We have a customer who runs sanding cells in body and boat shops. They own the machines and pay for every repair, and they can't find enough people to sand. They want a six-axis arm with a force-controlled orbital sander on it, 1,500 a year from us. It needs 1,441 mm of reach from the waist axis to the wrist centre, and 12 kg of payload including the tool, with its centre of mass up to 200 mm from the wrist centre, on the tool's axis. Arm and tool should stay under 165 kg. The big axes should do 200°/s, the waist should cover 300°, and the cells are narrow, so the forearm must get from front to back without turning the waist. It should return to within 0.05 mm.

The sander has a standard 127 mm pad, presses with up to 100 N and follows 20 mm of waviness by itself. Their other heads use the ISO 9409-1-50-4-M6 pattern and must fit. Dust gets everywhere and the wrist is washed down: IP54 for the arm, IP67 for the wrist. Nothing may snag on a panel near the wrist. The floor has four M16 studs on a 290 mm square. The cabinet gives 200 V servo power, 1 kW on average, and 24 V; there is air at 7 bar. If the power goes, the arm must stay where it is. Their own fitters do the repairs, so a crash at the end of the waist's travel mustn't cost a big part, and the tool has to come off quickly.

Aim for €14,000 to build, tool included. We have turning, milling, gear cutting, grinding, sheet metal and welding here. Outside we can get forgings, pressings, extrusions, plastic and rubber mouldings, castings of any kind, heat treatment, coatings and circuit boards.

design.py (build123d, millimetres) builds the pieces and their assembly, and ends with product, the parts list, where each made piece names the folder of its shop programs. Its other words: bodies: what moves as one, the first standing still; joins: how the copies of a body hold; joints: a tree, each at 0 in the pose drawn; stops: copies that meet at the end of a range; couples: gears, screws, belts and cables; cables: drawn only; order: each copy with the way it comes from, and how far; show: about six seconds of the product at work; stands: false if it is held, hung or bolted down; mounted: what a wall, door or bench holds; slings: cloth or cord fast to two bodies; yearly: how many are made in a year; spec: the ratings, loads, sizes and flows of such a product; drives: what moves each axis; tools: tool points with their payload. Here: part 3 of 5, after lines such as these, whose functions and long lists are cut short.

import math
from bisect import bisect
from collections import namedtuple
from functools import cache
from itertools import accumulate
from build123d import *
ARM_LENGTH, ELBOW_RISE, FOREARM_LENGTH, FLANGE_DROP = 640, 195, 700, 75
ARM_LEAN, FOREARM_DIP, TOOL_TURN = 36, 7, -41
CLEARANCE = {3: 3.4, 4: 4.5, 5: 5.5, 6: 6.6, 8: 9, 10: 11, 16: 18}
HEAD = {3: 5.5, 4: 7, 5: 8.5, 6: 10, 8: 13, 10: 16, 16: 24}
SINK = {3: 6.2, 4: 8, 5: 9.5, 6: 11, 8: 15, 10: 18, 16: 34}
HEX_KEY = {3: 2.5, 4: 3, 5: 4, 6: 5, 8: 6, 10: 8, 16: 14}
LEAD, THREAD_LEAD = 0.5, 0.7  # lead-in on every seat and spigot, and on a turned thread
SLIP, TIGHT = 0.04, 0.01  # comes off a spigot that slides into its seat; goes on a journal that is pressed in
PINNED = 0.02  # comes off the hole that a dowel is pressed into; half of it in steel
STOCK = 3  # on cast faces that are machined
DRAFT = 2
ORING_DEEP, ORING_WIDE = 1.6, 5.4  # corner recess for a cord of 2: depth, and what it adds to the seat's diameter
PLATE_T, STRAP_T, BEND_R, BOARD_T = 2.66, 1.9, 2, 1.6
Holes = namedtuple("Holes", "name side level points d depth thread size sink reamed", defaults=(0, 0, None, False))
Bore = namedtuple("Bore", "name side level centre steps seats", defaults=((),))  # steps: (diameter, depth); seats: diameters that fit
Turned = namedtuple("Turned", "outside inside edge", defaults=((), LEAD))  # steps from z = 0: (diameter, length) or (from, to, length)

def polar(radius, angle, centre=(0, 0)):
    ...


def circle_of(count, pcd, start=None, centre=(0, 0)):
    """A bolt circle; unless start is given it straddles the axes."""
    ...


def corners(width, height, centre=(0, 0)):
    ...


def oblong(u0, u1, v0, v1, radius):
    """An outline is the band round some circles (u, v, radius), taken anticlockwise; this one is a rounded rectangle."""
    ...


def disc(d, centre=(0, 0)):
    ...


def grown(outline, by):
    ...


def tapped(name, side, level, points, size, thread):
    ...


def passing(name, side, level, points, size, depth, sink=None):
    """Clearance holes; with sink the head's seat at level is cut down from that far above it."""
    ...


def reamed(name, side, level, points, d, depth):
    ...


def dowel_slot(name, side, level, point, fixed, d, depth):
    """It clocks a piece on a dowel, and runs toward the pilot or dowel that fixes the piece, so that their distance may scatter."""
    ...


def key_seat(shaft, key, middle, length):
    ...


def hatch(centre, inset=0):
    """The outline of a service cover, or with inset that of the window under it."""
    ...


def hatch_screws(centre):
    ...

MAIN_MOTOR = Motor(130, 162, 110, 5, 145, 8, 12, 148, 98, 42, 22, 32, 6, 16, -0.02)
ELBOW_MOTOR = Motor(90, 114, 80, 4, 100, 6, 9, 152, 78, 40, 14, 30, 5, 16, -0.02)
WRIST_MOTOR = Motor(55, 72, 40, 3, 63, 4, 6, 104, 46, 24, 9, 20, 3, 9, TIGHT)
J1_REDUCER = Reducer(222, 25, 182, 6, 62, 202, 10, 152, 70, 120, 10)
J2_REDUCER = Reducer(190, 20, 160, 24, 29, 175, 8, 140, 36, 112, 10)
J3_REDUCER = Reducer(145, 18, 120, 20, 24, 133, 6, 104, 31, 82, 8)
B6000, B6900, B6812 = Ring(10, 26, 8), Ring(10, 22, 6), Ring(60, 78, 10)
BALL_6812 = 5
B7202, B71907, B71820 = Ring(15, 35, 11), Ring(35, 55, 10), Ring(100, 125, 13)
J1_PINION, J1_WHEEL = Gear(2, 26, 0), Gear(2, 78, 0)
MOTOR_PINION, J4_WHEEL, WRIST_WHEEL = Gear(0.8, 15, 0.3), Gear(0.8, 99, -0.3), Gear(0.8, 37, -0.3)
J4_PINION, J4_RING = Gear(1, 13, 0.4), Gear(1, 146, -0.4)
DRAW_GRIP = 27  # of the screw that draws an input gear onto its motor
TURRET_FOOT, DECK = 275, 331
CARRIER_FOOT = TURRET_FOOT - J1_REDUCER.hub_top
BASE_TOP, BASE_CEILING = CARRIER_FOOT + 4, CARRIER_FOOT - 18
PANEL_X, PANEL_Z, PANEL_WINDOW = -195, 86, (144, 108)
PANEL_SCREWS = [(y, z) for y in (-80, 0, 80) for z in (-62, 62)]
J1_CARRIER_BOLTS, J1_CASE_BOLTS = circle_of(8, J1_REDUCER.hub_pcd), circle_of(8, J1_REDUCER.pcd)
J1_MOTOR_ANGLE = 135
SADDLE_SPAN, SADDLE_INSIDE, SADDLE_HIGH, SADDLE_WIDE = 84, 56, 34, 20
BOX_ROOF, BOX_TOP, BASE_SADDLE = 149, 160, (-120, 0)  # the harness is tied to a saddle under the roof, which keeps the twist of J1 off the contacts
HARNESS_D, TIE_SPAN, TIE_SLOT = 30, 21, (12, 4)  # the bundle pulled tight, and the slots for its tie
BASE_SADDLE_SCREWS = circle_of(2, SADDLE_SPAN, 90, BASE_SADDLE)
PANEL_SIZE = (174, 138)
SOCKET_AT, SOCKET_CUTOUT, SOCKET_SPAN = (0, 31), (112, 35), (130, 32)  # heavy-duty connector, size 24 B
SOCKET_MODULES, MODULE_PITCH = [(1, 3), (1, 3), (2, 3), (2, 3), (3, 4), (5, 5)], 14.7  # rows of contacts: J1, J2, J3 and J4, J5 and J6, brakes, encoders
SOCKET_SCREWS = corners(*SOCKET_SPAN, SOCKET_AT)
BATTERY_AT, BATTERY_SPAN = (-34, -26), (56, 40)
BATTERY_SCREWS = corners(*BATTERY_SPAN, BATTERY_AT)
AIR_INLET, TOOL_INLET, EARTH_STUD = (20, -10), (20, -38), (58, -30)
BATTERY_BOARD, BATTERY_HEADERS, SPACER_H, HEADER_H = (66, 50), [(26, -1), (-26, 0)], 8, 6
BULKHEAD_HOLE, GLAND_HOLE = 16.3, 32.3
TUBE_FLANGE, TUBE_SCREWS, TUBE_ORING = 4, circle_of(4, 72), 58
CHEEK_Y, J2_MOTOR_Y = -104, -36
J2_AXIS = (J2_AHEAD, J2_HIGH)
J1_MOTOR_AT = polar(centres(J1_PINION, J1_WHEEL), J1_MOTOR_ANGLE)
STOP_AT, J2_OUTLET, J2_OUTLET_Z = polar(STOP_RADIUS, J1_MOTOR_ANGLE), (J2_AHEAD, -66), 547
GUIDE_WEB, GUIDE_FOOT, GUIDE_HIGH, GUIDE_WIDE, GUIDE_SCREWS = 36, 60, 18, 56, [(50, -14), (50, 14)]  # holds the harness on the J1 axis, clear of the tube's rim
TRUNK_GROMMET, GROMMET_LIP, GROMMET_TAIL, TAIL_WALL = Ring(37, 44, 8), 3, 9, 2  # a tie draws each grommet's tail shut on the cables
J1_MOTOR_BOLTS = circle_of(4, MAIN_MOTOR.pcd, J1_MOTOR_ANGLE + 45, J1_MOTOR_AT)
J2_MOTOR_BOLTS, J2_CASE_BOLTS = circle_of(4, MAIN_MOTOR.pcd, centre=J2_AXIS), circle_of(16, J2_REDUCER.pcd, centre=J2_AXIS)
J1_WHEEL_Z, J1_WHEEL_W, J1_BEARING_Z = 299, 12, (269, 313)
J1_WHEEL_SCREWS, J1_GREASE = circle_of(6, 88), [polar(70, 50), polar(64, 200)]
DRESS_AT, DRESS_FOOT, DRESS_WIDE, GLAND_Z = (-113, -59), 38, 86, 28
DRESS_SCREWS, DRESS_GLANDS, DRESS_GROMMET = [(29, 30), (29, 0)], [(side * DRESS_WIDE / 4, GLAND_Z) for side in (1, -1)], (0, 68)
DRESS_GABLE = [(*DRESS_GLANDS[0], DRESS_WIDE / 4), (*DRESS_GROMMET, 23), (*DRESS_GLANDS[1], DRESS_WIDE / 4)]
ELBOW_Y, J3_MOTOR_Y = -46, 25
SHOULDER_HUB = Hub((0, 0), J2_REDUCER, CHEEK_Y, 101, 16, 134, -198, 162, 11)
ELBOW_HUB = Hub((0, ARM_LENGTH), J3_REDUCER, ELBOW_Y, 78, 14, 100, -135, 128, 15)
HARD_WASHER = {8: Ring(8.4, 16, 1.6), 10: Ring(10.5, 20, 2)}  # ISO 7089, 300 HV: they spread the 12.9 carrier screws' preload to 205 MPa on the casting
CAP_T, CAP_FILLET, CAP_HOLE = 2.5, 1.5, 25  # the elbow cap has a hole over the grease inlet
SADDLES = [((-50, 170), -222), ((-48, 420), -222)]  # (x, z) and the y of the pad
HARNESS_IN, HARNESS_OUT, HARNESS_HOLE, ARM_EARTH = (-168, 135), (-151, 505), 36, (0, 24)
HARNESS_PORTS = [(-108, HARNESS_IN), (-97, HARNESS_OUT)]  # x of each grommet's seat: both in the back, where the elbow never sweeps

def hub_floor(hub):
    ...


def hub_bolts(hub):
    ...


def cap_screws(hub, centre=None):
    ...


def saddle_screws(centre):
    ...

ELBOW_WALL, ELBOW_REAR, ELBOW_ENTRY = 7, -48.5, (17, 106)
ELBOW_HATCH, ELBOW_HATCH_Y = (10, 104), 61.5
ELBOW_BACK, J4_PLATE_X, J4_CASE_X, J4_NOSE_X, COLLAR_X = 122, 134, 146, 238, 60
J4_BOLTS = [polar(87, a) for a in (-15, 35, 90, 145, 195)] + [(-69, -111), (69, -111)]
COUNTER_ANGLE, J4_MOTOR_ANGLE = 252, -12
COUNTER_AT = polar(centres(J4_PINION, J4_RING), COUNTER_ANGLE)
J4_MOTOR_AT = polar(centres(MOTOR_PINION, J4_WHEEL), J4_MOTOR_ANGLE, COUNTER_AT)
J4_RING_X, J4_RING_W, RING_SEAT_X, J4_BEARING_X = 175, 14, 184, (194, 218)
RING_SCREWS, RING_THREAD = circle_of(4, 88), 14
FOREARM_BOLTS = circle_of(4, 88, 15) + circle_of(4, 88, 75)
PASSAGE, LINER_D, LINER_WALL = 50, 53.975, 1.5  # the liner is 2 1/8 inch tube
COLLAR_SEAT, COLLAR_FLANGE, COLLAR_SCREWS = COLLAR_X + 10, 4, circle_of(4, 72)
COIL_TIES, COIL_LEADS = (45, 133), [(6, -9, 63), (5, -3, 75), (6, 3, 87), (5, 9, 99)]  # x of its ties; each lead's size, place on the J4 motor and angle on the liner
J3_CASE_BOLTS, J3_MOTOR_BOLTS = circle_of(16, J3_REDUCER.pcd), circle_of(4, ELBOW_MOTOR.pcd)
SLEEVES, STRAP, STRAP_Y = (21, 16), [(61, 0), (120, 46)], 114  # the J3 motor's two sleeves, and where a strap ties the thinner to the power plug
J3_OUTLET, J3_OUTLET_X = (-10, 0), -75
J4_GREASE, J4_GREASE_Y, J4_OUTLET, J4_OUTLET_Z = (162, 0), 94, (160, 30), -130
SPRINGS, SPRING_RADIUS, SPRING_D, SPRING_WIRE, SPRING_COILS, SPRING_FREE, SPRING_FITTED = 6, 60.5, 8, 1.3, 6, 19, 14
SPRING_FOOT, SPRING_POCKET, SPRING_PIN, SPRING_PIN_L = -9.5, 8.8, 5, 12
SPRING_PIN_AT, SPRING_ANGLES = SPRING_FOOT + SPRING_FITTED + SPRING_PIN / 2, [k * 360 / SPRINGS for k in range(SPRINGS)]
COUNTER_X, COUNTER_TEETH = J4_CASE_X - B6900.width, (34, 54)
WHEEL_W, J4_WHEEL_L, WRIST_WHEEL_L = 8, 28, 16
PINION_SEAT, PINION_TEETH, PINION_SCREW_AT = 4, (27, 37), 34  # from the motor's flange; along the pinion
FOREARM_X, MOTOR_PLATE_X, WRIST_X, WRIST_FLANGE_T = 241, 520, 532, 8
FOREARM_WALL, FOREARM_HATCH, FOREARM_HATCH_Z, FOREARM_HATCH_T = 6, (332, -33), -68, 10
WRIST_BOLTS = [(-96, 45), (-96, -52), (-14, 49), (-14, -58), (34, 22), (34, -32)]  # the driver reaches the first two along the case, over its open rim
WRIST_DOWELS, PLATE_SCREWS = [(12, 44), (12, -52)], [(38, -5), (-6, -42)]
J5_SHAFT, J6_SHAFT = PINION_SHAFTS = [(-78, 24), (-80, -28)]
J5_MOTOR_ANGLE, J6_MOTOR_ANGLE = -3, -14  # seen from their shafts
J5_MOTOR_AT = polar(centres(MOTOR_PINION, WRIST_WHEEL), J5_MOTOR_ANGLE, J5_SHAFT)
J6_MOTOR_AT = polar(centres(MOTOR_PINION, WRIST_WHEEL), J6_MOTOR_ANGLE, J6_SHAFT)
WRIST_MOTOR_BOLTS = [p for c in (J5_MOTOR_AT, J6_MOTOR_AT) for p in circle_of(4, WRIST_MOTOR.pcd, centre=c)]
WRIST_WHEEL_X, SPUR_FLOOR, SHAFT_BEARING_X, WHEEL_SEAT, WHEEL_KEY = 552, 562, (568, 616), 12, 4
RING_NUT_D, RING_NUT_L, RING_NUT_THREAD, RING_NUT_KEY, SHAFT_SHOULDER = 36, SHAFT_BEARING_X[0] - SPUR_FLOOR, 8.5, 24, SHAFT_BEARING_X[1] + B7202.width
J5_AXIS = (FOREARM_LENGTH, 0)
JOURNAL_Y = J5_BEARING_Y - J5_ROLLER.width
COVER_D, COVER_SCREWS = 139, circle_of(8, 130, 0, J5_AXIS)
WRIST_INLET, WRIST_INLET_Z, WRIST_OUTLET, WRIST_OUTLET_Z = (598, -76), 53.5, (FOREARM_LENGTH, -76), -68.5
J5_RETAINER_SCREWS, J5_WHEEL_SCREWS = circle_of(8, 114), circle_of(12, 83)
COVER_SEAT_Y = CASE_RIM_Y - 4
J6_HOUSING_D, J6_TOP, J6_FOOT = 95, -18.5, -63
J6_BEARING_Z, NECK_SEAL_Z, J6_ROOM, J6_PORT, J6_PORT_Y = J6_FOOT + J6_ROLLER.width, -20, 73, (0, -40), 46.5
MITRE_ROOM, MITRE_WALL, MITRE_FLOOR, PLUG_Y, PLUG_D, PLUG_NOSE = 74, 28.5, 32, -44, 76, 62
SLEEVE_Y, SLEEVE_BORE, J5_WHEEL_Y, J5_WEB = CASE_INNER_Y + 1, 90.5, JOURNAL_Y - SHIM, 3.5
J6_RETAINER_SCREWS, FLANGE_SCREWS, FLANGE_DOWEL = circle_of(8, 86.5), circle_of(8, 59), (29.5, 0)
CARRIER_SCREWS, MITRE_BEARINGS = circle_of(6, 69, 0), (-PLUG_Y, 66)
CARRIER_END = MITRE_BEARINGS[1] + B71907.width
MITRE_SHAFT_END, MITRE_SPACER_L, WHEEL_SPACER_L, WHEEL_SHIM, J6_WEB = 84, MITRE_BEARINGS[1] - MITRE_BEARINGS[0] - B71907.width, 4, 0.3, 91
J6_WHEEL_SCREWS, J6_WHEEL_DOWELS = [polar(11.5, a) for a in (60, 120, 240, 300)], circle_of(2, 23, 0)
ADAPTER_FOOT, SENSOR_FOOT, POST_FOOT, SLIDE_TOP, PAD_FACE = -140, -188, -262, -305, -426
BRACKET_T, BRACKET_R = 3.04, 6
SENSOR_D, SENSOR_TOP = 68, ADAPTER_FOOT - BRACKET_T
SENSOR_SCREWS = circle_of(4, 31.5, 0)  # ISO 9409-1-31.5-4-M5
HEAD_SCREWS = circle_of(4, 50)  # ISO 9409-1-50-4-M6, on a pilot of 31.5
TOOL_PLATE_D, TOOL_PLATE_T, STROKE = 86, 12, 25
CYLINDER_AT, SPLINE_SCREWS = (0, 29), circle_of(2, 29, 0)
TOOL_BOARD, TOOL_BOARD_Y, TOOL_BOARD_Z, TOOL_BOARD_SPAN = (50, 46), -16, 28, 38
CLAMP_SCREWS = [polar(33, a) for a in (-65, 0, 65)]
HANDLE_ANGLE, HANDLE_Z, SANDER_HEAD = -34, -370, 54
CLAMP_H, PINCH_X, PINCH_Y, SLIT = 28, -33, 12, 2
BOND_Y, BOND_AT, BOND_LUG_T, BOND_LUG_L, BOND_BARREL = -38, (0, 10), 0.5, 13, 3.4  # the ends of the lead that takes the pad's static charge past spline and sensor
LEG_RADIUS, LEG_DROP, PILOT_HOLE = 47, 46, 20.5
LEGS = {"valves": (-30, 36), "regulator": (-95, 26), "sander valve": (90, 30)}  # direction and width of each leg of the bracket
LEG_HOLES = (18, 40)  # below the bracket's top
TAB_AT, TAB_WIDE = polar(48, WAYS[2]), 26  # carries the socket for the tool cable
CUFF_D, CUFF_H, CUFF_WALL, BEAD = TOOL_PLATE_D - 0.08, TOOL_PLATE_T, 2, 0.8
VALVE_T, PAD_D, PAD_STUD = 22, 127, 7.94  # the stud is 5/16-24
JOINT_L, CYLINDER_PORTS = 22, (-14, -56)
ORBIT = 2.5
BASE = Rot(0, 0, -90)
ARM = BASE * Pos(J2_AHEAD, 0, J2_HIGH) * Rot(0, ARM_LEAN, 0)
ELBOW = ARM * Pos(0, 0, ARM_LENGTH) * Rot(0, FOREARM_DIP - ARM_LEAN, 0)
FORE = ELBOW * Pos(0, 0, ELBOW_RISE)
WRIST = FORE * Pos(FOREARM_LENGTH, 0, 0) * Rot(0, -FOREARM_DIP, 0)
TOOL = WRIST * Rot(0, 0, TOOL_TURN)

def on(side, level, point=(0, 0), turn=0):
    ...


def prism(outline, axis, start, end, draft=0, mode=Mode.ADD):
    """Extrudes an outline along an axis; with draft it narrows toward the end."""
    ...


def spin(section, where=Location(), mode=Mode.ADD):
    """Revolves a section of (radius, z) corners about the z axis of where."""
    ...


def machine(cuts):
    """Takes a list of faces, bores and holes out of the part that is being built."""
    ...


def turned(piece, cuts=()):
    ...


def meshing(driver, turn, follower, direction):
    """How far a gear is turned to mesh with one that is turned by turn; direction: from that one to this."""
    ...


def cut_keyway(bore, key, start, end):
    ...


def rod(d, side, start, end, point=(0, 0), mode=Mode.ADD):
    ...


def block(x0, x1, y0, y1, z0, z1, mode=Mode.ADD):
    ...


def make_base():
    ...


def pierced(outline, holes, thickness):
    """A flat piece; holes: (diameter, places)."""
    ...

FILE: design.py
def centred(size, radius):
    return oblong(-size[0] / 2, size[0] / 2, -size[1] / 2, size[1] / 2, radius)


def make_connector_plate():
    with BuildPart() as part:
        add(pierced(centred(PANEL_SIZE, 6), [(CLEARANCE[5], [*PANEL_SCREWS, EARTH_STUD]), (CLEARANCE[4], SOCKET_SCREWS), (CLEARANCE[3], BATTERY_SCREWS), (12, [BATTERY_AT]), (BULKHEAD_HOLE, [AIR_INLET, TOOL_INLET])], PLATE_T))
        with Locations(SOCKET_AT):
            Box(*SOCKET_CUTOUT, 10, mode=Mode.SUBTRACT)
    return part.part

def make_wheel_shim():
    return pierced(disc(B71907.bore - 1), [(CLEARANCE[6], J6_WHEEL_SCREWS), (CLEARANCE[5], J6_WHEEL_DOWELS)], WHEEL_SHIM)


@cache
def make_service_cover():
    return pierced(hatch((0, 0)), [(CLEARANCE[5], hatch_screws((0, 0)))], STRAP_T)


def make_battery_board():
    return pierced(centred(BATTERY_BOARD, 2), [(3.2, corners(*BATTERY_SPAN)), (10, [(0, 0)])], BOARD_T)


def make_tool_board():
    return pierced(centred(TOOL_BOARD, 2), [(3.2, circle_of(2, TOOL_BOARD_SPAN, 90))], BOARD_T)


def bent(middle, width, thickness=STRAP_T, radius=BEND_R):
    """A strip bent along a line of (x, z) corners through the middle of the sheet."""
    with BuildPart(mode=Mode.PRIVATE) as part:
        with BuildLine(Plane.XZ) as path:
            FilletPolyline(*middle, radius=radius + thickness / 2)
        with BuildSketch(Plane((middle[0][0], 0, middle[0][1]), (0, 1, 0), (1, 0, 0))):
            Rectangle(width, thickness)
        sweep(path=path.wire())
    return part.part


def saddle_line():
    end, side, low = SADDLE_SPAN / 2 + 8, (SADDLE_INSIDE + STRAP_T) / 2, STRAP_T / 2
    return [(-end, low), (-side, low), (-side, SADDLE_HIGH + low), (side, SADDLE_HIGH + low), (side, low), (end, low)]


@cache
def make_saddle():
    with BuildPart() as part:
        add(bent(saddle_line(), SADDLE_WIDE))
        machine([passing("screws", "+Z", STRAP_T, saddle_screws((0, 0)), 5, 3)])
        with BuildSketch(Plane.XY.offset(SADDLE_HIGH)):
            with Locations(*circle_of(2, TIE_SPAN, 0)):
                SlotOverall(*TIE_SLOT, rotation=90)
        extrude(amount=STRAP_T, mode=Mode.SUBTRACT)
    return part.part


def make_dress_bracket():
    with BuildPart() as part:
        add(bent([(DRESS_FOOT, STRAP_T / 2), (STRAP_T / 2, STRAP_T / 2), (STRAP_T / 2, GLAND_Z)], DRESS_WIDE))
        prism(DRESS_GABLE, "X", 0, STRAP_T)
        machine([passing("screws", "+Z", STRAP_T, DRESS_SCREWS, 5, 3), Holes("glands", "-X", 0, DRESS_GLANDS, GLAND_HOLE, 3), Holes("grommet", "-X", 0, [DRESS_GROMMET], HARNESS_HOLE, 3)])
    return part.part


def make_harness_guide():
    low, high = STRAP_T / 2, GUIDE_HIGH - STRAP_T / 2
    with BuildPart() as part:
        add(bent([(GUIDE_FOOT, low), (GUIDE_WEB, low), (GUIDE_WEB, high), (0, high)], GUIDE_WIDE))
        rod(GUIDE_WIDE, "Z", GUIDE_HIGH - STRAP_T, GUIDE_HIGH)
        machine([passing("screws", "+Z", STRAP_T, GUIDE_SCREWS, 5, 3), Holes("grommet", "+Z", GUIDE_HIGH, [(0, 0)], TRUNK_GROMMET.outside, 3)])
    return part.part


def make_valve_bracket():
    with BuildPart() as part:
        rod(SENSOR_D, "Z", 0, BRACKET_T)
        prism(disc(TAB_WIDE) + disc(TAB_WIDE, TAB_AT), "Z", 0, BRACKET_T)
        for angle, width in LEGS.values():
            x = LEG_RADIUS + BRACKET_T / 2
            with BuildPart(mode=Mode.PRIVATE) as leg:
                add(bent([(24, BRACKET_T / 2), (x, BRACKET_T / 2), (x, -LEG_DROP)], width, BRACKET_T, BRACKET_R))
                machine([passing("valve screws", "-X", LEG_RADIUS, [(0, -z) for z in LEG_HOLES], 4, 4)])
            add(leg.part, rotation=(0, 0, angle))
        machine([passing("screws", "+Z", BRACKET_T, SENSOR_SCREWS, 5, 4), Holes("pilot", "+Z", BRACKET_T, [(0, 0)], PILOT_HOLE, 4), Holes("socket", "+Z", BRACKET_T, [TAB_AT], BULKHEAD_HOLE, 4)])
    return part.part


# ================================================================ standard parts
@cache
def make_screw(standard, d, length):
    nose = min(0.12 * d, 0.6)
    head, high = {"ISO4762": (HEAD[d] / 2, d), "ISO7380": (0.95 * d if d < 6 else 0.875 * d, 0.55 * d), "ISO4026": (d / 2, 0)}[standard]
    top = {"ISO4762": [(head, 0), (head, 0.9 * high), (0.9 * head, high)], "ISO7380": [(head, 0), (head, 0.15 * high), (0.91 * head, 0.4 * high), (0.41 * head, high)], "ISO4026": []}[standard]
    with BuildPart() as part:
        spin([(0, -length), (d / 2 - nose, -length), (d / 2, nose - length), (d / 2, 0), *top, (0, high)])
        with BuildSketch(Plane.XY.offset(high)):
            RegularPolygon((HEX_KEY[d] if standard == "ISO4762" else d * (0.6 if high else 0.5)) / 2, 6, major_radius=False)
        extrude(amount=-0.55 * (high or d), mode=Mode.SUBTRACT)
    return part.part


@cache
def make_dowel(d, length):
    return turned(Turned([(d, length)], edge=d / 10))


@cache
def make_washer(bore, outside, thickness):
    return turned(Turned([(outside, thickness)], [(bore, thickness)], 0))


@cache
def make_key(size, length):
    with BuildPart() as part:
        with BuildSketch(Plane.YZ):
            SlotOverall(length, size, rotation=90)
        extrude(amount=size)
    return part.part


@cache
def make_oring(bore, cord=2):
    with BuildPart() as part:
        Torus((bore + cord) / 2, cord / 2)
    return part.part


@cache
def make_inner_ring(bearing):
    return turned(Turned([(bearing.bore + 0.32 * (bearing.outside - bearing.bore), bearing.width)], [(bearing.bore, bearing.width)], 0.3))


@cache
def make_outer_ring(bearing):
    """With its balls and cage."""
    return turned(Turned([(bearing.outside, bearing.width)], [(bearing.bore + 0.36 * (bearing.outside - bearing.bore), bearing.width)], 0.3))


def ball_track(play=0, mode=Mode.ADD):
    with Locations((0, 0, B6812.width / 2)):
        Torus((B6812.bore + B6812.outside) / 4, BALL_6812 / 2 + play, mode=mode)


@cache
def make_inner_ring_6812():
    """The balls run in its deep groove, and so hold the outer ring along the axis."""
    with BuildPart() as part:
        add(make_inner_ring(B6812))
        ball_track(SLIP, Mode.SUBTRACT)
    return part.part


@cache
def make_outer_ring_6812():
    with BuildPart() as part:
        add(make_outer_ring(B6812))
        ball_track()
    return part.part


@cache
def make_lip_seal(seal):
    r, outer, w = seal.bore / 2, seal.outside / 2, seal.width
    t = (outer - r) / 4
    with BuildPart() as part:
        spin([(r + t, 0), (outer, 0), (outer, w), (outer - t, w), (outer - t, t), (r + 2 * t, t), (r + t, 0.85 * w), (r, 0.8 * w), (r, 0.6 * w)])
    return part.part


@cache
def make_grommet(size):
    """Its lip lies on z = 0, and the tail stands above it."""
    steps = [(size.outside, size.width), (size.outside + 7, GROMMET_LIP), (size.bore + 2 * TAIL_WALL, GROMMET_TAIL)]
    with BuildPart() as part:
        with Locations((0, 0, -size.width)):
            add(turned(Turned(steps, [(size.bore, size.width + GROMMET_LIP + GROMMET_TAIL)])))
    return part.part


def make_cap_plug():
    return turned(Turned([(CAP_HOLE, 6), (CAP_HOLE + 5, 1.5)], [(CAP_HOLE - 5, 5)]))


def strap(inside, axis, width):
    """A tie drawn tight round an outline."""
    with BuildPart() as part:
        prism(grown(inside, 1.5), axis, -width / 2, width / 2)
        prism(inside, axis, -width / 2, width / 2, mode=Mode.SUBTRACT)
    return part.part


def make_harness_tie():
    return strap([(0, SADDLE_HIGH - HARNESS_D / 2, HARNESS_D / 2), *[(side * (TIE_SPAN - TIE_SLOT[1]) / 2, SADDLE_HIGH + STRAP_T - 1, 1) for side in (1, -1)]], "Y", 7.6)


def make_sleeve_strap():
    return strap([(*at, d / 2) for at, d in zip(STRAP, (POWER_PLUG[2] - 2, SLEEVES[1]))], "Y", 16)


@cache
def make_tail_tie(grommet):
    return strap(disc(grommet.bore + 2 * TAIL_WALL), "Z", 4.8)


def make_motor_tie():
    """Round the J4 motor and the four leads that lie on it."""
    half, flat = WRIST_MOTOR.side / 2 - 0.1, WRIST_MOTOR.side / 2 - stack_chamfer(WRIST_MOTOR)
    leads = [(y, WRIST_MOTOR.side / 2 + 3, 3) for _, y, _ in (COIL_LEADS[-1], COIL_LEADS[0])]
    return strap([(half, flat, 0.1), *leads, *[(*p, 0.1) for p in ((-half, flat), (-half, -flat), (-flat, -half), (flat, -half), (half, -flat))]], "Z", 4.8)


def make_liner_tie():
    return strap(disc(LINER_D) + [(*polar(LINER_D / 2 + 3, angle), 3) for *_, angle in COIL_LEADS], "Z", 3.6)


# ================================================================ servo motors: the flange is at z = 0, the shaft points up
M12_SOCKET = [(0, 0), (6, 0), (6, -9), (0, -9)]  # IEC 61076-2
SOCKET_PITCH = 26  # of the two on a wrist motor


def power_socket(motor):
    """Where the power plug seats; it comes from the flange's side."""
    return Pos(0, motor.side / 2 + 16, 36 - motor.length)


def cap_sockets(motor):
    """Where the encoder's plug seats. On a wrist motor that is at the rear, beside the plug for power and brake."""
    if motor is not WRIST_MOTOR:
        return [on("-X", -motor.cap_d / 2 - 8, (0, -motor.length - motor.cap_h / 2))]
    return [on("-Z", -motor.length - motor.cap_h, point) for point in circle_of(2, SOCKET_PITCH, 0)]


def stack_chamfer(motor):
    """It lets the screws' heads pass."""
    return (motor.side / math.sqrt(2) - motor.pcd / 2 + HEAD[motor.screw] / 2 + 1.5) * math.sqrt(2)


@cache
def make_stator(motor):
    with BuildPart() as part:
        with BuildSketch():
            Rectangle(motor.side, motor.side)
            Circle(motor.corner / 2, mode=Mode.INTERSECT)
            with Locations(*circle_of(4, motor.pcd)):
                Circle(CLEARANCE[motor.screw] / 2, mode=Mode.SUBTRACT)
        extrude(amount=-motor.flange)
        with BuildSketch() as stack:
            Rectangle(motor.side, motor.side)
            chamfer(stack.vertices(), stack_chamfer(motor))
        extrude(amount=-motor.length)
        spin([(0, 0), ((motor.pilot - SLIP) / 2, 0), ((motor.pilot - SLIP) / 2, motor.pilot_h - LEAD), (motor.pilot / 2 - LEAD, motor.pilot_h), (0, motor.pilot_h)])
        neck, gap, brake, z = motor.shaft / 2 + 1.55, 0.25 * motor.side + 0.5, 0.38 * motor.side, -motor.length
        spin([(0, 9), (neck, 9), (neck, 0.12 * z), (gap, 0.12 * z), (gap, 0.66 * z), (neck, 0.66 * z), (neck, 0.75 * z), (brake, 0.75 * z), (brake, z), (0, z)], mode=Mode.SUBTRACT)
        if motor is not WRIST_MOTOR:
            block(-15, 15, motor.side / 2 - 1, motor.side / 2 + 30, z + 4, z + 36)
            spin([(0, 0), (10, 0), (10, -12), (0, -12)], power_socket(motor), Mode.SUBTRACT)
    return part.part


@cache
def make_rotor(motor):
    neck, drum, r, z = motor.shaft / 2 + 1.5, 0.25 * motor.side, (motor.shaft + motor.fit) / 2, -motor.length
    shoulder = motor.pilot_h + 1
    with BuildPart() as part:
        spin([(0, z - 10), (neck, z - 10), (neck, 0.66 * z + 0.1), (drum, 0.66 * z + 0.1), (drum, 0.12 * z - 0.1), (neck, 0.12 * z - 0.1), (neck, shoulder), (r, shoulder),
              (r, motor.shaft_l - LEAD), (r - LEAD, motor.shaft_l), (0, motor.shaft_l)])
        block(0, r + 0.4 * motor.key, 0.01 - motor.key / 2, motor.key / 2 - 0.01, shoulder + 3, motor.shaft_l - 2)
        machine([shaft_end(motor)])
    return part.part


def shaft_end(motor):
    return tapped("end screw", "+Z", motor.shaft_l, [(0, 0)], motor.key, motor.thread)


@cache
def make_brake(motor):
    """Coil body, armature, friction disc and end plate."""
    d, length = 0.76 * motor.side, motor.length / 4
    with BuildPart() as part:
        with Locations((0, 0, -motor.length)):
            add(turned(Turned([(d - 4, 3), (d - 12, 3), (d - 4, 4), (d, length - 10)], [(motor.shaft + 3.2, length)])))
    return part.part


@cache
def make_encoder(motor):
    with BuildPart() as part:
        prism(disc(motor.cap_d + 3), "Z", -motor.length, -motor.length - motor.cap_h, DRAFT)
        fillet(part.edges().sort_by(Axis.Z)[0], motor.cap_h / 6)
        rod(motor.shaft + 3.2, "Z", -motor.length, -motor.length - 11, mode=Mode.SUBTRACT)
        for socket in cap_sockets(motor):
            if motor is not WRIST_MOTOR:
                spin([(0, 0), (10, 0), (10, -14), (0, -14)], socket)
            spin(M12_SOCKET, socket, Mode.SUBTRACT)
    return part.part


@cache
def make_plug(thread, reach, body, length):
    """A keyed round plug or fitting: its thread below z = 0, then the coupling nut and the back shell."""
    with BuildPart() as part:
        spin([(0, -reach), (thread / 2, -reach), (thread / 2, 0), (body / 2 - 1, 0), (body / 2 - 1, 0.75 * length), (body / 2 - 3, length), (0, length)])
        with BuildSketch():
            RegularPolygon(body / 2, 6, major_radius=False)
        extrude(amount=0.3 * length)
    return part.part


# ================================================================ cycloidal reducers: z = 0 on the housing's face, the output points up
def carrier_holes(reducer):
    points = J1_CARRIER_BOLTS if reducer is J1_REDUCER else circle_of(12, reducer.hub_pcd)
    return tapped("output", "+Z", reducer.hub_top, points, reducer.hub_screw, 2 * reducer.hub_screw + 1)


@cache
def make_reducer_case(reducer):
    """The pin ring with both main bearings and the output seal."""
    r, hub, pilot = reducer.outside / 2, reducer.hub / 2 + 0.05, (reducer.pilot - SLIP) / 2
    middle = (reducer.nose - reducer.pilot_l) / 2
    with BuildPart() as part:
        spin([(hub, -reducer.pilot_l), (pilot - 1, -reducer.pilot_l), (pilot, 1 - reducer.pilot_l), (pilot, 0), (r, 0), (r, reducer.flange), (pilot - 1, reducer.flange),
              (pilot - 1, reducer.nose), (hub, reducer.nose), (hub, middle + 11.1), (hub + 4.5, middle + 11.1), (hub + 4.5, middle - 11.1), (hub, middle - 11.1)])
        with Locations((0, 0, middle)), PolarLocations(hub + 4.5, 40):  # ring pins
            Cylinder(1.5, 22.2)
        machine([passing("case screws", "+Z", reducer.flange, circle_of(8 if reducer is J1_REDUCER else 16, reducer.pcd), reducer.screw, reducer.flange + 1)])
    return part.part


TUBE_HOLES = tapped("tube screws", "+Z", J1_REDUCER.hub_top - TUBE_FLANGE, TUBE_SCREWS, 4, 10)


@cache
def make_carrier(reducer):
    """The output carrier with its two cycloidal discs, three crankshafts and their spur gears."""
    hub, top, middle = (reducer.hub - SLIP) / 2, reducer.hub_top, (reducer.nose - reducer.pilot_l) / 2
    discs = [(hub + out, middle + z) for z0, z1 in ((-11, -0.5), (0.5, 11)) for out, z in ((0, z0), (2.8, z0), (2.8, z1), (0, z1))]
    with BuildPart() as part:
        spin([(0, 2 - reducer.pilot_l), (hub, 2 - reducer.pilot_l), *discs, (hub, top - 1), (hub - 1, top), (0, top)])
        if reducer is J1_REDUCER:
            machine([Bore("tube", "+Z", top, (0, 0), [(84, TUBE_FLANGE), (TUBE_ORING + ORING_WIDE, TUBE_FLANGE + ORING_DEEP), (57, 80)]),
                     Bore("bearing", "-Z", 2 - reducer.pilot_l, (0, 0), [(B6812.outside, B6812.width), (70, 12)]), TUBE_HOLES])
            crank, planet, z = 57, 35.4, (-16, -8, 0)
        else:
            room = reducer.hub_pcd - 2.6 * reducer.hub_screw
            machine([Bore("spur gears", "+Z", top, (0, 0), [(round(room), 14), (0.31 * room, 30), (0.46 * room, 70)])])
            inner, outer = carrier_oring(reducer) / 2, (carrier_oring(reducer) + ORING_WIDE) / 2
            spin([(inner, top), (inner, top - ORING_DEEP), (outer, top - ORING_DEEP), (outer, top)], mode=Mode.SUBTRACT)
            crank, planet, z = 0.31 * room, 0.33 * room, (top - 12, top - 5, top - 15)
        for point in circle_of(3, 2 * crank):
            rod(planet, "Z", z[0], z[1], point)
            rod(planet / 3, "Z", (z[0] + z[1]) / 2, z[2], point)
        machine([carrier_holes(reducer), reamed("dowel", "+Z", top, [(reducer.hub_pcd / 2, 0)], (8 if reducer is J1_REDUCER else 6) - PINNED / 2, 11)])
    return part.part


def carrier_oring(reducer):
    return round(reducer.hub_pcd - 2.6 * reducer.hub_screw) + 4


@cache
def make_input_gear(reducer, motor, flange):
    """It sits on the motor's keyed shaft; flange: how far behind the reducer's face the motor stands."""
    room, z, top = reducer.hub_pcd - 2.6 * reducer.hub_screw, motor.pilot_h + 1 - flange, reducer.hub_top - 5
    end, hole = motor.shaft_l + 1 - flange, CLEARANCE[motor.key] / 2
    with BuildPart() as part:
        spin([(motor.shaft / 2, z), (0.21 * room, z), (0.21 * room, -2), (0.14 * room, 1), (0.14 * room, top), (SINK[motor.key] / 2, top), (SINK[motor.key] / 2, end + DRAW_GRIP),
              (hole, end + DRAW_GRIP), (hole, end), (motor.shaft / 2, end)])
        cut_keyway(motor.shaft, motor.key, z, end)
    return part.part


SUN_HOLES = tapped("centre gear", "+Z", J1_WHEEL_Z - J1_BEARING_Z[0], J1_WHEEL_SCREWS, 5, 6.5)._replace(depth=7)


def make_j1_input_sleeve():
    """The hollow sun gear of the J1 reducer, with a flange for the centre gear."""
    return turned(Turned([(B6812.bore + TIGHT, 10), (66, 3), (78, 11), (100, 6), (72 - SLIP, 12), (66, 2), (B6812.bore + TIGHT, 9)], [(56, 53)], 0.3), [SUN_HOLES])


# ================================================================ hypoid sets: pinions from the spur end, wheels from the wrist centre; no teeth
HYPOID_END = tapped("end screw", "-Z", 0, [(0, 0)], 5, 11)
HYPOID_RIM, HYPOID_HEAD = (45, 53), 7  # both wheels' teeth lie between these radii, and so far from their pinions' axes


def make_hypoid_pinion(head_from, head_to):
    steps = [(WHEEL_SEAT, WRIST_WHEEL_L), (B7202.bore, SHAFT_SHOULDER - SHAFT_BEARING_X[0] - LEAD), (20, 2.5), (15, head_from - SHAFT_SHOULDER - 8.5), (15, 13.6, 4), (13.6, 2), (13.6, 12.4, head_to - head_from)]
    return turned(Turned(steps, edge=0.3), [HYPOID_END, key_seat(WHEEL_SEAT, WHEEL_KEY, 8, 12)])


def make_j5_hypoid_wheel():
    (inner, outer), back, teeth = HYPOID_RIM, -J5_WHEEL_Y, -J5_SHAFT[0] - HYPOID_HEAD
    web = back + J5_WEB
    with BuildPart() as part:
        spin([(PLUG_NOSE / 2, back), (47.4, back), (47.4, web), (outer, web), (outer, teeth), (inner, teeth), (inner, web), (PLUG_NOSE / 2, web)])
        machine([passing("screws", "+Z", web, J5_WHEEL_SCREWS + CARRIER_SCREWS, 3, 4)])
    return part.part


def make_j6_hypoid_wheel():
    (inner, outer), teeth, r = HYPOID_RIM, HYPOID_HEAD - J6_SHAFT[0], (B71907.bore + SLIP / 2) / 2
    skirt, seat = CARRIER_END + WHEEL_SPACER_L, MITRE_SHAFT_END + WHEEL_SHIM
    with BuildPart() as part:
        spin([(0, seat), (r, seat), (r, skirt + LEAD), (r + LEAD, skirt), (21, skirt), (21, seat), (27, teeth + 2.5), (inner, teeth + 2.5), (inner, teeth), (outer, teeth), (outer, teeth + 6.5),
              (22, teeth + 6.5), (18, J6_WEB), (0, J6_WEB)])
        machine([passing("screws", "+Z", J6_WEB, J6_WHEEL_SCREWS, 6, 7), *[dowel_slot("dowel slot", "+Z", J6_WEB, p, (0, 0), 5, 7) for p in J6_WHEEL_DOWELS]])
    return part.part


# ================================================================ bought electrics and pneumatics
def module_at(k):
    return (k - (len(SOCKET_MODULES) - 1) / 2) * MODULE_PITCH


def make_base_socket():
    """Heavy-duty connector, bulkhead housing of size 24 B with a frame of six modules and the pins of its locking levers."""
    with BuildPart() as part:
        add(pierced(centred((140, 43), 4), [(4.5, corners(*SOCKET_SPAN))], 4))
        prism(centred((120, 42), 4), "Z", 0, 28)
        prism(centred([size - 1 for size in SOCKET_CUTOUT], 2), "Z", 0, -14)
        prism(centred(SOCKET_CUTOUT, 2), "Z", 28, 14, mode=Mode.SUBTRACT)
        for k, (across, along) in enumerate(SOCKET_MODULES):
            with Locations((module_at(k), 0, 19)), GridLocations(12 / across, 28 / along, across, along):
                Cylinder(2 / across + 0.1, 10)
        for x in (-40, 40):
            rod(6, "Y", -24, 24, (x, 12))
    return part.part


@cache
def make_tool_receptacle():
    with BuildPart() as part:
        add(make_plug(*RECEPTACLE))
        spin(M12_SOCKET, Pos(0, 0, RECEPTACLE[3]), Mode.SUBTRACT)
    return part.part


def make_earth_lug():
    with BuildPart() as part:
        add(pierced([(0, 0, 5), (0, 13, 2.8)], [(5.3, [(0, 0)])], 1))
        rod(5.6, "Y", 8, 16, (0, -2))
    return part.part


@cache
def make_bond_lug():
    with BuildPart() as part:
        add(pierced([(0, 0, 4), (0, BOND_LUG_L - 3, 1.5)], [(4.3, [(0, 0)])], BOND_LUG_T))
        rod(BOND_BARREL, "Y", BOND_LUG_L - 6, BOND_LUG_L, (0, BOND_BARREL / 2 + 0.1))
    return part.part


BOX_HOLES = tapped("box screws", "-Z", 0, corners(*BATTERY_SPAN), 3, 9)


def make_battery_box():
    with BuildPart() as part:
        prism(centred((66, 62), 8), "Z", 0, 58, 1)
        prism(centred((68, 64), 9), "Z", 54, 62)
        rod(11.6, "Z", 0, -5)
        machine([BOX_HOLES])
    return part.part


SENSOR_HOLES = tapped("tool side", "-Z", 0, HEAD_SCREWS, 6, 10)
SENSOR_H = SENSOR_TOP - SENSOR_FOOT
SENSOR_SOCKET = Rot(0, 0, 125) * on("+X", SENSOR_D / 2 + 6, (0, SENSOR_H - 10))


def make_force_sensor():
    steps = [(SENSOR_D, 22), (SENSOR_D - 5, 4), (SENSOR_D, SENSOR_H - 26), (20 - SLIP, 6)]
    with BuildPart() as part:
        add(turned(Turned(steps, [(31.5, 4)], 1), [SENSOR_HOLES, passing("robot side", "-Z", SENSOR_H - 10, SENSOR_SCREWS, 5, 11, sink=SENSOR_H - 10)]))
        spin([(0, 0), (7.5, 0), (7.5, -10), (0, -10)], SENSOR_SOCKET)
        spin(M12_SOCKET, SENSOR_SOCKET, Mode.SUBTRACT)
    return part.part


def valve_block(width, top, foot):
    """The body of a valve that is screwed to a leg of the bracket: x = 0 on the leg, z from the bracket."""
    prism(oblong(0, VALVE_T, -width / 2, width / 2, 3), "Z", top, foot)
    machine([passing("screws", "+X", VALVE_T - 4, [(0, -z) for z in LEG_HOLES], 4, VALVE_T, sink=4)])


EXHAUSTS = tapped("exhausts", "-Z", -52, [(11, 11), (11, -11)], 10, 7)


def make_proportional_valves():
    with BuildPart() as part:
        valve_block(42, -10, EXHAUSTS.level)
        for point in EXHAUSTS.points:
            rod(17, "Z", -10, -2, point)
        machine([EXHAUSTS])
    return part.part


def make_silencer():
    return turned(Turned([(10, 6), (13, 5), (16, 40)], edge=1.5))


def make_breather():
    return turned(Turned([(10, 7), (15, 4), (13, 14)], edge=1))


KNOB_LINE = on("+X", VALVE_T, (0, -29))


def make_regulator():
    with BuildPart() as part:
        valve_block(28, -8, -46)
        spin([(3, 0), (5, 0), (5, 16), (3, 16)], KNOB_LINE)
    return part.part


def make_regulator_knob():
    return turned(Turned([(6, 12), (12, 22)], edge=1))


def make_sander_valve():
    with BuildPart() as part:
        valve_block(34, -12, -58)
        prism(oblong(2, VALVE_T + 8, -13, 13, 4), "Z", -12, 14)
    return part.part


CYLINDER_L, PISTON_Z, PISTON_T, CYLINDER_FLATS = 62, -33, 10, 22


def make_cylinder():
    """Bore 20, stroke 25; it hangs by the stud on its rear cap, which has flats to hold it by."""
    top, foot = PISTON_Z + (PISTON_T + STROKE) / 2, PISTON_Z - (PISTON_T + STROKE) / 2
    with BuildPart() as part:
        spin([(0, 10), (4, 10), (4, 0), (12, 0), (12, -CYLINDER_L), (3.05, -CYLINDER_L), (3.05, foot), (10, foot), (10, top), (0, top)])
        for z in CYLINDER_PORTS:
            rod(8, "X", 10.5, 15, (0, z))
        with PolarLocations(CYLINDER_FLATS / 2, 2):
            Box(2, 12, 8, align=(Align.MIN, Align.CENTER, Align.MAX), mode=Mode.SUBTRACT)
    return part.part


def make_piston_rod():
    end = SLIDE_TOP + JOINT_L - SENSOR_FOOT + TOOL_PLATE_T
    with BuildPart() as part:
        spin([(0, end - 7), (2.5, end - 7), (2.5, end), (3, end), (3, PISTON_Z - PISTON_T / 2), (9.95, PISTON_Z - PISTON_T / 2), (9.95, PISTON_Z + PISTON_T / 2), (0, PISTON_Z + PISTON_T / 2)])
    return part.part


JOINT_HOLES = [Holes("ends", side, z, [(0, 0)], 4.2, 8.5, 8, 5) for side, z in (("-Z", 0), ("+Z", JOINT_L))]


def make_floating_joint():
    return turned(Turned([(11, 5), (15, JOINT_L - 10), (10, 5)]), JOINT_HOLES)


def make_spline_nut():
    with BuildPart() as part:
        rod(21 - SLIP, "Z", 0, 26)
        prism(oblong(-18, 18, -12, 12, 8), "Z", 0, -6)
        rod(10.06, "Z", -6, 26, mode=Mode.SUBTRACT)
        for point in circle_of(2, 11, 90):  # ball tracks
            rod(2.4, "Z", -4, 24, point)
        machine([passing("screws", "-Z", -6, SPLINE_SCREWS, 3, 7)])
    return part.part


def make_spline_shaft():
    with BuildPart() as part:
        add(turned(Turned([(10 - 0.02, 90)])))
        for point in circle_of(2, 11, 90):
            rod(2.5, "Z", 12, 90, point, Mode.SUBTRACT)
        block(4.5, 6, -4, 4, 0, 10, Mode.SUBTRACT)
        machine([SPLINE_END])
    return part.part


SPLINE_END = tapped("end screw", "-Z", 0, [(0, 0)], 5, 10)
SANDER_TOP, SANDER_FOOT, SPINDLE_FOOT = SLIDE_TOP - TOOL_PLATE_T - HANDLE_Z, -16, PAD_FACE + 22 - HANDLE_Z
LEVER_AT, HOSE_OUTLET = (129, 0), Pos(0, 0, 17) * Rot(0, 0, 35) * Rot(0, 120, 0) * Pos(0, 0, 18)


def make_sander():
    """The head of the air sander; z = 0 on the handle's axis, which runs along x."""
    with BuildPart() as part:
        spin([(0, SANDER_TOP), (SANDER_HEAD / 2 - 1, SANDER_TOP), (SANDER_HEAD / 2, SANDER_TOP - 1), (SANDER_HEAD / 2, 24), (32, 22), (32, 4), (26, -10), (17, SANDER_FOOT),
              (6.05, SANDER_FOOT), (6.05, 0), (18, 0), (18, 40), (0, 40)])
        rod(32, "X", 20, 46)
        rod(24, "X", 34, 46, mode=Mode.SUBTRACT)
    return part.part


def make_sander_handle():
    with BuildPart() as part:
        with BuildSketch():
            with BuildLine():
                Spline((46, 16), (80, 17), (125, 21), (160, 20), (174, 14))
                Polyline((174, 14), (174, 8), (162, 8), (162, 0), (36, 0), (36, 12), (46, 12), (46, 16))
            make_face()
        revolve(axis=Axis.X)
        rod(12, "Z", 10, 23, LEVER_AT)
        rod(5, "Z", 13, 23, LEVER_AT, Mode.SUBTRACT)
    return part.part


def make_sander_lever():
    """The sander's own throttle, left open: the solenoid valve starts and stops it."""
    with BuildPart() as part:
        with BuildSketch(Plane.XZ):
            Polygon((123, 23), (136, 23), (136, 27), (172, 72), (170, 73), (132, 28), (123, 27), align=None)
        extrude(amount=3, both=True)
        rod(5, "Z", 14, 23, LEVER_AT)
    return part.part


def make_hose_elbow():
    with BuildPart() as part:
        add(make_plug(*HOSE_FITTING))
        spin([(0, -16), (6.5, -16), (6.5, 0), (0, 0)], HOSE_OUTLET)
    return part.part


def make_sander_spindle():
    """Vane rotor, counterweight and the eccentric bearing that carries the pad."""
    with BuildPart() as part:
        spin([(0, 39.9), (17.5, 39.9), (17.5, 0.1), (6, 0.1), (6, SANDER_FOOT - 1), (0, SANDER_FOOT - 1)])
        rod(24, "Z", SANDER_FOOT - 1, SPINDLE_FOOT, (ORBIT, 0))
        rod(24, "Z", SANDER_FOOT - 1, SANDER_FOOT - 7, (-2 * ORBIT, 0))
        rod(PAD_STUD, "Z", SPINDLE_FOOT, SPINDLE_FOOT + 12, (ORBIT, 0), Mode.SUBTRACT)
    return part.part


def make_pad():
    with BuildPart() as part:
        spin([(0, 3), (PAD_D / 2, 3), (PAD_D / 2 - 4, 13.5), (PAD_D / 2 - 8, 13.5), (PAD_D / 2 - 9, 12), (39, 13), (37, 15), (30, 15), (24, 20), (PAD_STUD / 2 + 8, 22), (PAD_STUD / 2, 22), (PAD_STUD / 2, 32), (0, 32)])
    return part.part


def make_abrasive():
    return turned(Turned([(PAD_D + 4, 3)], edge=0))


# ================================================================ where the units sit
J1_MOTOR, J2_MOTOR, J3_MOTOR = BASE * on("-Z", DECK, J1_MOTOR_AT, 45), BASE * on("-Y", J2_MOTOR_Y, J2_AXIS), ELBOW * on("-Y", J3_MOTOR_Y, turn=-90)
SMALL_MOTORS = [FORE * on("+X", x, at) for x, at in ((J4_PLATE_X, J4_MOTOR_AT), (MOTOR_PLATE_X, J5_MOTOR_AT), (MOTOR_PLATE_X, J6_MOTOR_AT))]
ENCODERS = [J1_MOTOR * Rot(0, 0, -110), J2_MOTOR * Rot(0, 0, 110), J3_MOTOR * Rot(0, 0, -70)]
J1_UNIT, J2_CASE, J3_CASE = BASE * on("-Z", TURRET_FOOT), BASE * on("-Y", CHEEK_Y, J2_AXIS), ELBOW * on("-Y", ELBOW_Y)
J2_CARRIER, J3_CARRIER = (ARM * on("-Y", hub.housing, hub.centre) for hub in (SHOULDER_HUB, ELBOW_HUB))
COUNTER_TURN = meshing(J4_RING, 0, J4_PINION, COUNTER_ANGLE)
COUNTER = FORE * on("+X", COUNTER_X, COUNTER_AT, COUNTER_TURN)
J1_ROTOR = BASE * on("-Z", DECK, J1_MOTOR_AT, -meshing(J1_WHEEL, 0, J1_PINION, J1_MOTOR_ANGLE))
SMALL_ROTORS = [motor * Rot(0, 0, meshing(wheel, turn, MOTOR_PINION, angle)) for motor, wheel, turn, angle in
                zip(SMALL_MOTORS, (J4_WHEEL, WRIST_WHEEL, WRIST_WHEEL), (COUNTER_TURN, 0, 0), (J4_MOTOR_ANGLE, J5_MOTOR_ANGLE, J6_MOTOR_ANGLE))]
J4_LINE, J5_LINE = FORE * on("+X", 0), FORE * on("-Y", 0, J5_AXIS)
SHAFT_LINES = [FORE * on("+X", 0, at) for at in PINION_SHAFTS]
TILT_LINE, MITRE_LINE = WRIST * on("-Y", 0), WRIST * on("-Y", 0, turn=90 + TOOL_TURN)
PANEL = BASE * on("-X", PANEL_X, (0, PANEL_Z), 180)
DRESS, GUIDE = BASE * on("+Z", DECK + STOCK, DRESS_AT), BASE * on("+Z", DECK + STOCK)
HEAD_FOOT, SLIDE_FOOT = SENSOR_FOOT - TOOL_PLATE_T, SLIDE_TOP - TOOL_PLATE_T
SANDER = TOOL * on("+Z", HANDLE_Z, turn=HANDLE_ANGLE)
CLAMP = TOOL * on("+Z", SLIDE_FOOT - CLAMP_H, turn=HANDLE_ANGLE)
LEG = {name: TOOL * Rot(0, 0, angle) * Pos(LEG_RADIUS + BRACKET_T, 0, SENSOR_TOP) for name, (angle, _) in LEGS.items()}
TOOL_SPACER_H = 3
TOOL_BOARD_AT, BATTERY_BOARD_AT = TOOL * on("-Y", TOOL_BOARD_Y - TOOL_SPACER_H, (0, POST_FOOT + TOOL_BOARD_Z)), PANEL * on("-Z", -SPACER_H, BATTERY_AT)
POWER_PLUGS = [J1_MOTOR * power_socket(MAIN_MOTOR), J2_MOTOR * power_socket(MAIN_MOTOR), J3_MOTOR * power_socket(ELBOW_MOTOR)]
SIGNAL_PLUGS = [place * cap_sockets(motor)[0] for place, motor in zip(ENCODERS + SMALL_MOTORS, [MAIN_MOTOR] * 2 + [ELBOW_MOTOR] + [WRIST_MOTOR] * 3)]
WRIST_PLUGS = [place * cap_sockets(WRIST_MOTOR)[1] for place in SMALL_MOTORS]
GLANDS = [DRESS * on("-X", 0, at) for at in DRESS_GLANDS]
POWER_PLUG, SIGNAL_PLUG, BULKHEAD, HOSE_FITTING = (20, 10, 24, 36), (12, 8, 15, 22), (16, 10, 21, 22), (16, 10, 20, 28)  # thread, its length, body, length
GLAND, RECEPTACLE = (32, 10, 36, 26), (16, 9, 19, 6)
TOOL_PLUGS = [TOOL * Pos(*TAB_AT, ADAPTER_FOOT + RECEPTACLE[3]), TOOL * Pos(0, 0, SENSOR_FOOT) * SENSOR_SOCKET]
SCISSOR = J4_LINE * Pos(0, 0, J4_RING_X + J4_RING_W)

SPRING_PLACES = [SCISSOR * Rot(0, 0, a) * on("+Y", SPRING_FOOT, (SPRING_RADIUS, SPRING_D / 2 - SPRING_POCKET)) for a in SPRING_ANGLES]
HUBS = (SHOULDER_HUB, ELBOW_HUB)


def up(frame, z, points=((0, 0),)):
    """Places at a height in a frame."""
    return [frame * Pos(*p, z) for p in points]


def facing(frame, side, level, points=((0, 0),)):
    return [frame * on(side, level, p) for p in points]


GREASE_PORTS = [*up(BASE, DECK, J1_GREASE), *[ARM * on("-Y", hub_floor(hub), hub.centre) for hub in HUBS], FORE * on("+Y", J4_GREASE_Y, J4_GREASE), FORE * on("+Z", WRIST_INLET_Z, WRIST_INLET),
                BASE * on("+Z", J2_OUTLET_Z, J2_OUTLET), ELBOW * on("-X", J3_OUTLET_X, J3_OUTLET), FORE * on("-Z", J4_OUTLET_Z, J4_OUTLET), FORE * on("-Z", WRIST_OUTLET_Z, WRIST_OUTLET),
                WRIST * on("+Y", J6_PORT_Y, J6_PORT)]
SEALING_T = 1
CARRIER_SEATS = [facing(ARM, "-Y", hub_floor(hub), hub_bolts(hub)) for hub in HUBS]
SADDLE_PLACES = [*[ARM * on("-Y", y, centre) for centre, y in SADDLES], BASE * on("-Z", BOX_ROOF, BASE_SADDLE, 90)]
GROMMETS = [*[ARM * on("-X", *port) for port in HARNESS_PORTS], ELBOW * on("-X", ELBOW_REAR, ELBOW_ENTRY), DRESS * on("-X", 0, DRESS_GROMMET)]
TRUNK_SEAT, ON_TAIL = GUIDE * Pos(0, 0, GUIDE_HIGH), Pos(0, 0, GROMMET_LIP + GROMMET_TAIL / 2)
HATCHES = [ELBOW * on("+Y", ELBOW_HATCH_Y, ELBOW_HATCH), FORE * on("-Z", FOREARM_HATCH_Z, FOREARM_HATCH)]
EARTHS = [PANEL * Pos(*EARTH_STUD), ARM * on("+Y", hub_floor(SHOULDER_HUB), ARM_EARTH, 180)]  # z points into the metal
BOND_LUGS = [LEG["regulator"] * on("+X", -BRACKET_T - BOND_LUG_T, (0, -LEG_HOLES[1]), 180), CLAMP * on("-Y", BOND_Y, BOND_AT, -90)]
VALVE_NUTS = [leg * on("-X", -BRACKET_T - BOND_LUG_T * ((name, z) == ("regulator", LEG_HOLES[1])), (0, -z)) for name, leg in LEG.items() for z in LEG_HOLES]

CAP, BUTTON, GRUB = "ISO4762", "ISO7380", "ISO4026"
# Each kind of screw: standard, size, length, and where the heads bear
SCREWS = {
    "Tube screw": (CAP, 4, 12, facing(BASE, "-Z", CARRIER_FOOT, TUBE_SCREWS)),
    "J1 carrier screw": (CAP, 10, 35, facing(BASE, "-Z", BASE_CEILING, J1_CARRIER_BOLTS)),
    "Base saddle screw": (CAP, 5, 12, facing(BASE, "-Z", BOX_ROOF - STRAP_T, BASE_SADDLE_SCREWS)),
    "Panel screw": (BUTTON, 5, 12, up(PANEL, PLATE_T, PANEL_SCREWS)),
    "Socket screw": (CAP, 4, 12, up(PANEL, PLATE_T + 4, SOCKET_SCREWS)),
    "Earth screw": (CAP, 5, 10, [place * on("-Z", -1.6) for place in EARTHS]),
    "Battery screw": (CAP, 3, 20, facing(PANEL, "-Z", -SPACER_H - BOARD_T, BATTERY_SCREWS)),
    "Centre gear screw": (CAP, 5, 12, up(BASE, J1_WHEEL_Z + 6, J1_WHEEL_SCREWS)),
    "J1 case screw": (CAP, 10, 45, up(J1_UNIT, J1_REDUCER.flange, J1_CASE_BOLTS)),
    "J1 motor screw": (CAP, 8, 22, up(BASE, DECK + MAIN_MOTOR.flange, J1_MOTOR_BOLTS)),
    "J2 motor screw": (CAP, 8, 25, facing(BASE, "+Y", J2_MOTOR_Y + MAIN_MOTOR.flange, J2_MOTOR_BOLTS)),
    "J2 case screw": (CAP, 8, 35, facing(BASE, "-Y", CHEEK_Y - J2_REDUCER.flange, J2_CASE_BOLTS)),
    "Grease plug": (BUTTON, 8, 10, [port * Pos(0, 0, SEALING_T) for port in GREASE_PORTS]),
    "Bracket screw": (CAP, 5, 10, up(DRESS, STRAP_T, DRESS_SCREWS)),
    "Guide screw": (CAP, 5, 10, up(GUIDE, STRAP_T, GUIDE_SCREWS)),
    "Pinion screw": (CAP, 6, 16, up(J1_ROTOR, MAIN_MOTOR.shaft_l + 4)),
    "J2 draw screw": (CAP, 6, 40, up(J2_MOTOR, MAIN_MOTOR.shaft_l + 1 + DRAW_GRIP)),
    "J3 draw screw": (CAP, 5, 40, up(J3_MOTOR, ELBOW_MOTOR.shaft_l + 1 + DRAW_GRIP)),
    "J2 carrier screw": (CAP, 10, 35, [seat * Pos(0, 0, HARD_WASHER[10].width) for seat in CARRIER_SEATS[0]]),
    "J3 carrier screw": (CAP, 8, 30, [seat * Pos(0, 0, HARD_WASHER[8].width) for seat in CARRIER_SEATS[1]]),
    "Cap screw": (BUTTON, 4, 10, [ARM * on("-Y", hub.cap_y - CAP_T, p) for hub in HUBS for p in cap_screws(hub)]),
    "Saddle screw": (CAP, 5, 10, [ARM * on("-Y", y - STRAP_T, p) for centre, y in SADDLES for p in saddle_screws(centre)]),
    "J3 case screw": (CAP, 6, 30, up(J3_CASE, J3_REDUCER.flange, J3_CASE_BOLTS)),
    "J3 motor screw": (CAP, 6, 20, facing(ELBOW, "+Y", J3_MOTOR_Y + ELBOW_MOTOR.flange, J3_MOTOR_BOLTS)),
    "J4 case screw": (CAP, 6, 35, facing(FORE, "-X", ELBOW_BACK, J4_BOLTS)),
    "J4 motor screw": (CAP, 4, 12, facing(SMALL_MOTORS[0], "-Z", -WRIST_MOTOR.flange, circle_of(4, WRIST_MOTOR.pcd))),
    "Elbow cover screw": (BUTTON, 5, 10, up(HATCHES[0], STRAP_T, hatch_screws((0, 0)))),
    "Collar screw": (BUTTON, 4, 10, up(J4_LINE, COLLAR_SEAT + COLLAR_FLANGE, COLLAR_SCREWS)),
    "Wrist draw screw": (CAP, 3, 25, [rotor * Pos(0, 0, PINION_SEAT + PINION_SCREW_AT) for rotor in SMALL_ROTORS]),
    "Ring gear screw": (CAP, 5, 20, facing(FORE, "-X", RING_SEAT_X, RING_SCREWS)),
    "Forearm screw": (CAP, 5, 70, facing(FORE, "-X", RING_SEAT_X, FOREARM_BOLTS)),
    "Wrist screw": (CAP, 5, 30, up(J4_LINE, WRIST_X + WRIST_FLANGE_T, WRIST_BOLTS)),
    "Plate screw": (CAP, 4, 12, facing(FORE, "-X", MOTOR_PLATE_X + 6, PLATE_SCREWS)),
    "Wrist motor screw": (CAP, 4, 12, facing(FORE, "-X", MOTOR_PLATE_X - WRIST_MOTOR.flange, WRIST_MOTOR_BOLTS)),
    "J5 retainer screw": (BUTTON, 3, 8, up(J5_LINE, 3 - JOURNAL_Y, J5_RETAINER_SCREWS)),
    "Cover screw": (CAP, 3, 10, facing(FORE, "-Y", COVER_SEAT_Y, COVER_SCREWS)),
    "Forearm cover screw": (BUTTON, 5, 10, up(HATCHES[1], STRAP_T, hatch_screws((0, 0)))),
    "Wheel screw": (CAP, 5, 12, facing(FORE, "-X", WRIST_WHEEL_X - 2, PINION_SHAFTS)),
    "J5 wheel screw": (CAP, 3, 10, up(TILT_LINE, J5_WEB - J5_WHEEL_Y, J5_WHEEL_SCREWS)),
    "Bearing carrier screw": (CAP, 3, 10, up(TILT_LINE, J5_WEB - J5_WHEEL_Y, CARRIER_SCREWS)),
    "J6 retainer screw": (CAP, 3, 10, facing(WRIST, "-Z", J6_FOOT - 3.5, J6_RETAINER_SCREWS)),
    "J6 wheel screw": (CAP, 6, 16, up(MITRE_LINE, J6_WEB, J6_WHEEL_SCREWS)),
    "Adapter screw": (CAP, 4, 12, facing(TOOL, "-Z", -FLANGE_DROP - 7, FLANGE_SCREWS)),
    "Sensor screw": (CAP, 5, 20, facing(TOOL, "-Z", SENSOR_TOP - 10, SENSOR_SCREWS)),
    "Head screw": (CAP, 6, 20, facing(TOOL, "-Z", HEAD_FOOT, HEAD_SCREWS)),
    "Spline nut screw": (CAP, 3, 12, facing(TOOL, "-Z", POST_FOOT - 6, SPLINE_SCREWS)),
    "Tool board screw": (CAP, 3, 8, up(TOOL_BOARD_AT, BOARD_T, circle_of(2, TOOL_BOARD_SPAN, 90))),
    "Valve screw": (CAP, 4, 25, [leg * on("+X", VALVE_T - 4, (0, -z)) for leg in LEG.values() for z in LEG_HOLES]),
    "Slide screw": (CAP, 5, 12, facing(TOOL, "-Z", SLIDE_FOOT + 6, [(0, 0), CYLINDER_AT])),
    "Slide set screw": (GRUB, 4, 6, facing(TOOL, "+X", 10.5, [(0, SLIDE_FOOT + 17)])),
    "Clamp screw": (CAP, 5, 30, facing(CLAMP, "-Z", 6, CLAMP_SCREWS)),
    "Bond screw": (BUTTON, 4, 8, up(BOND_LUGS[1], BOND_LUG_T)),
    "Pinch screw": (CAP, 5, 25, facing(CLAMP, "+Y", PINCH_Y, [(PINCH_X, CLAMP_H / 2)])),
}


def screws(name):
    *size, places = SCREWS[name]
    return [place * make_screw(*size) for place in places]


@cache
def make_nut(d, across, high):
    with BuildPart() as part:
        with BuildSketch():
            RegularPolygon(across / 2, 6, major_radius=False)
            Circle(d / 2, mode=Mode.SUBTRACT)
        extrude(amount=high)
    return part.part


@cache
def make_band_clamp():
    r = TOOL_PLATE_D / 2 + CUFF_WALL
    with BuildPart() as part:
        spin([(r - 0.3, 0), (r + 0.5, 0), (r + 0.5, 7), (r - 0.3, 7)])
        block(-8, 8, r + 0.2, r + 8, 0, 7)
    return part.part


PLACES_6812 = [BASE * Pos(0, 0, z) for z in J1_BEARING_Z]
PLACES_71820 = [J4_LINE * Pos(0, 0, x) for x in J4_BEARING_X]
PLACES_7202 = [line * Pos(0, 0, x) for line in SHAFT_LINES for x in SHAFT_BEARING_X]
PLACES_71907 = [TILT_LINE * Pos(0, 0, z) for z in MITRE_BEARINGS]

if __name__ == "__main__":
    assembly = Compound(children=[
        BASE * make_base(),  # Base-1
        PANEL * make_connector_plate(),  # Connector plate-1
        PANEL * Pos(*SOCKET_AT, PLATE_T) * make_base_socket(),  # Base socket-1
        PANEL * Pos(*BATTERY_AT, PLATE_T) * make_battery_box(),  # Battery box-1
        BATTERY_BOARD_AT * make_battery_board(),  # Battery board-1
        *[place * make_washer(3.2, 6, SPACER_H) for place in up(PANEL, -SPACER_H, BATTERY_SCREWS)],  # Board spacer
        *[place * Pos(0, 0, -1) * make_earth_lug() for place in EARTHS],  # Earth lug
        *[place * Pos(0, 0, -1.6) * make_washer(5.3, 10, 0.6) for place in EARTHS],  # Earth washer
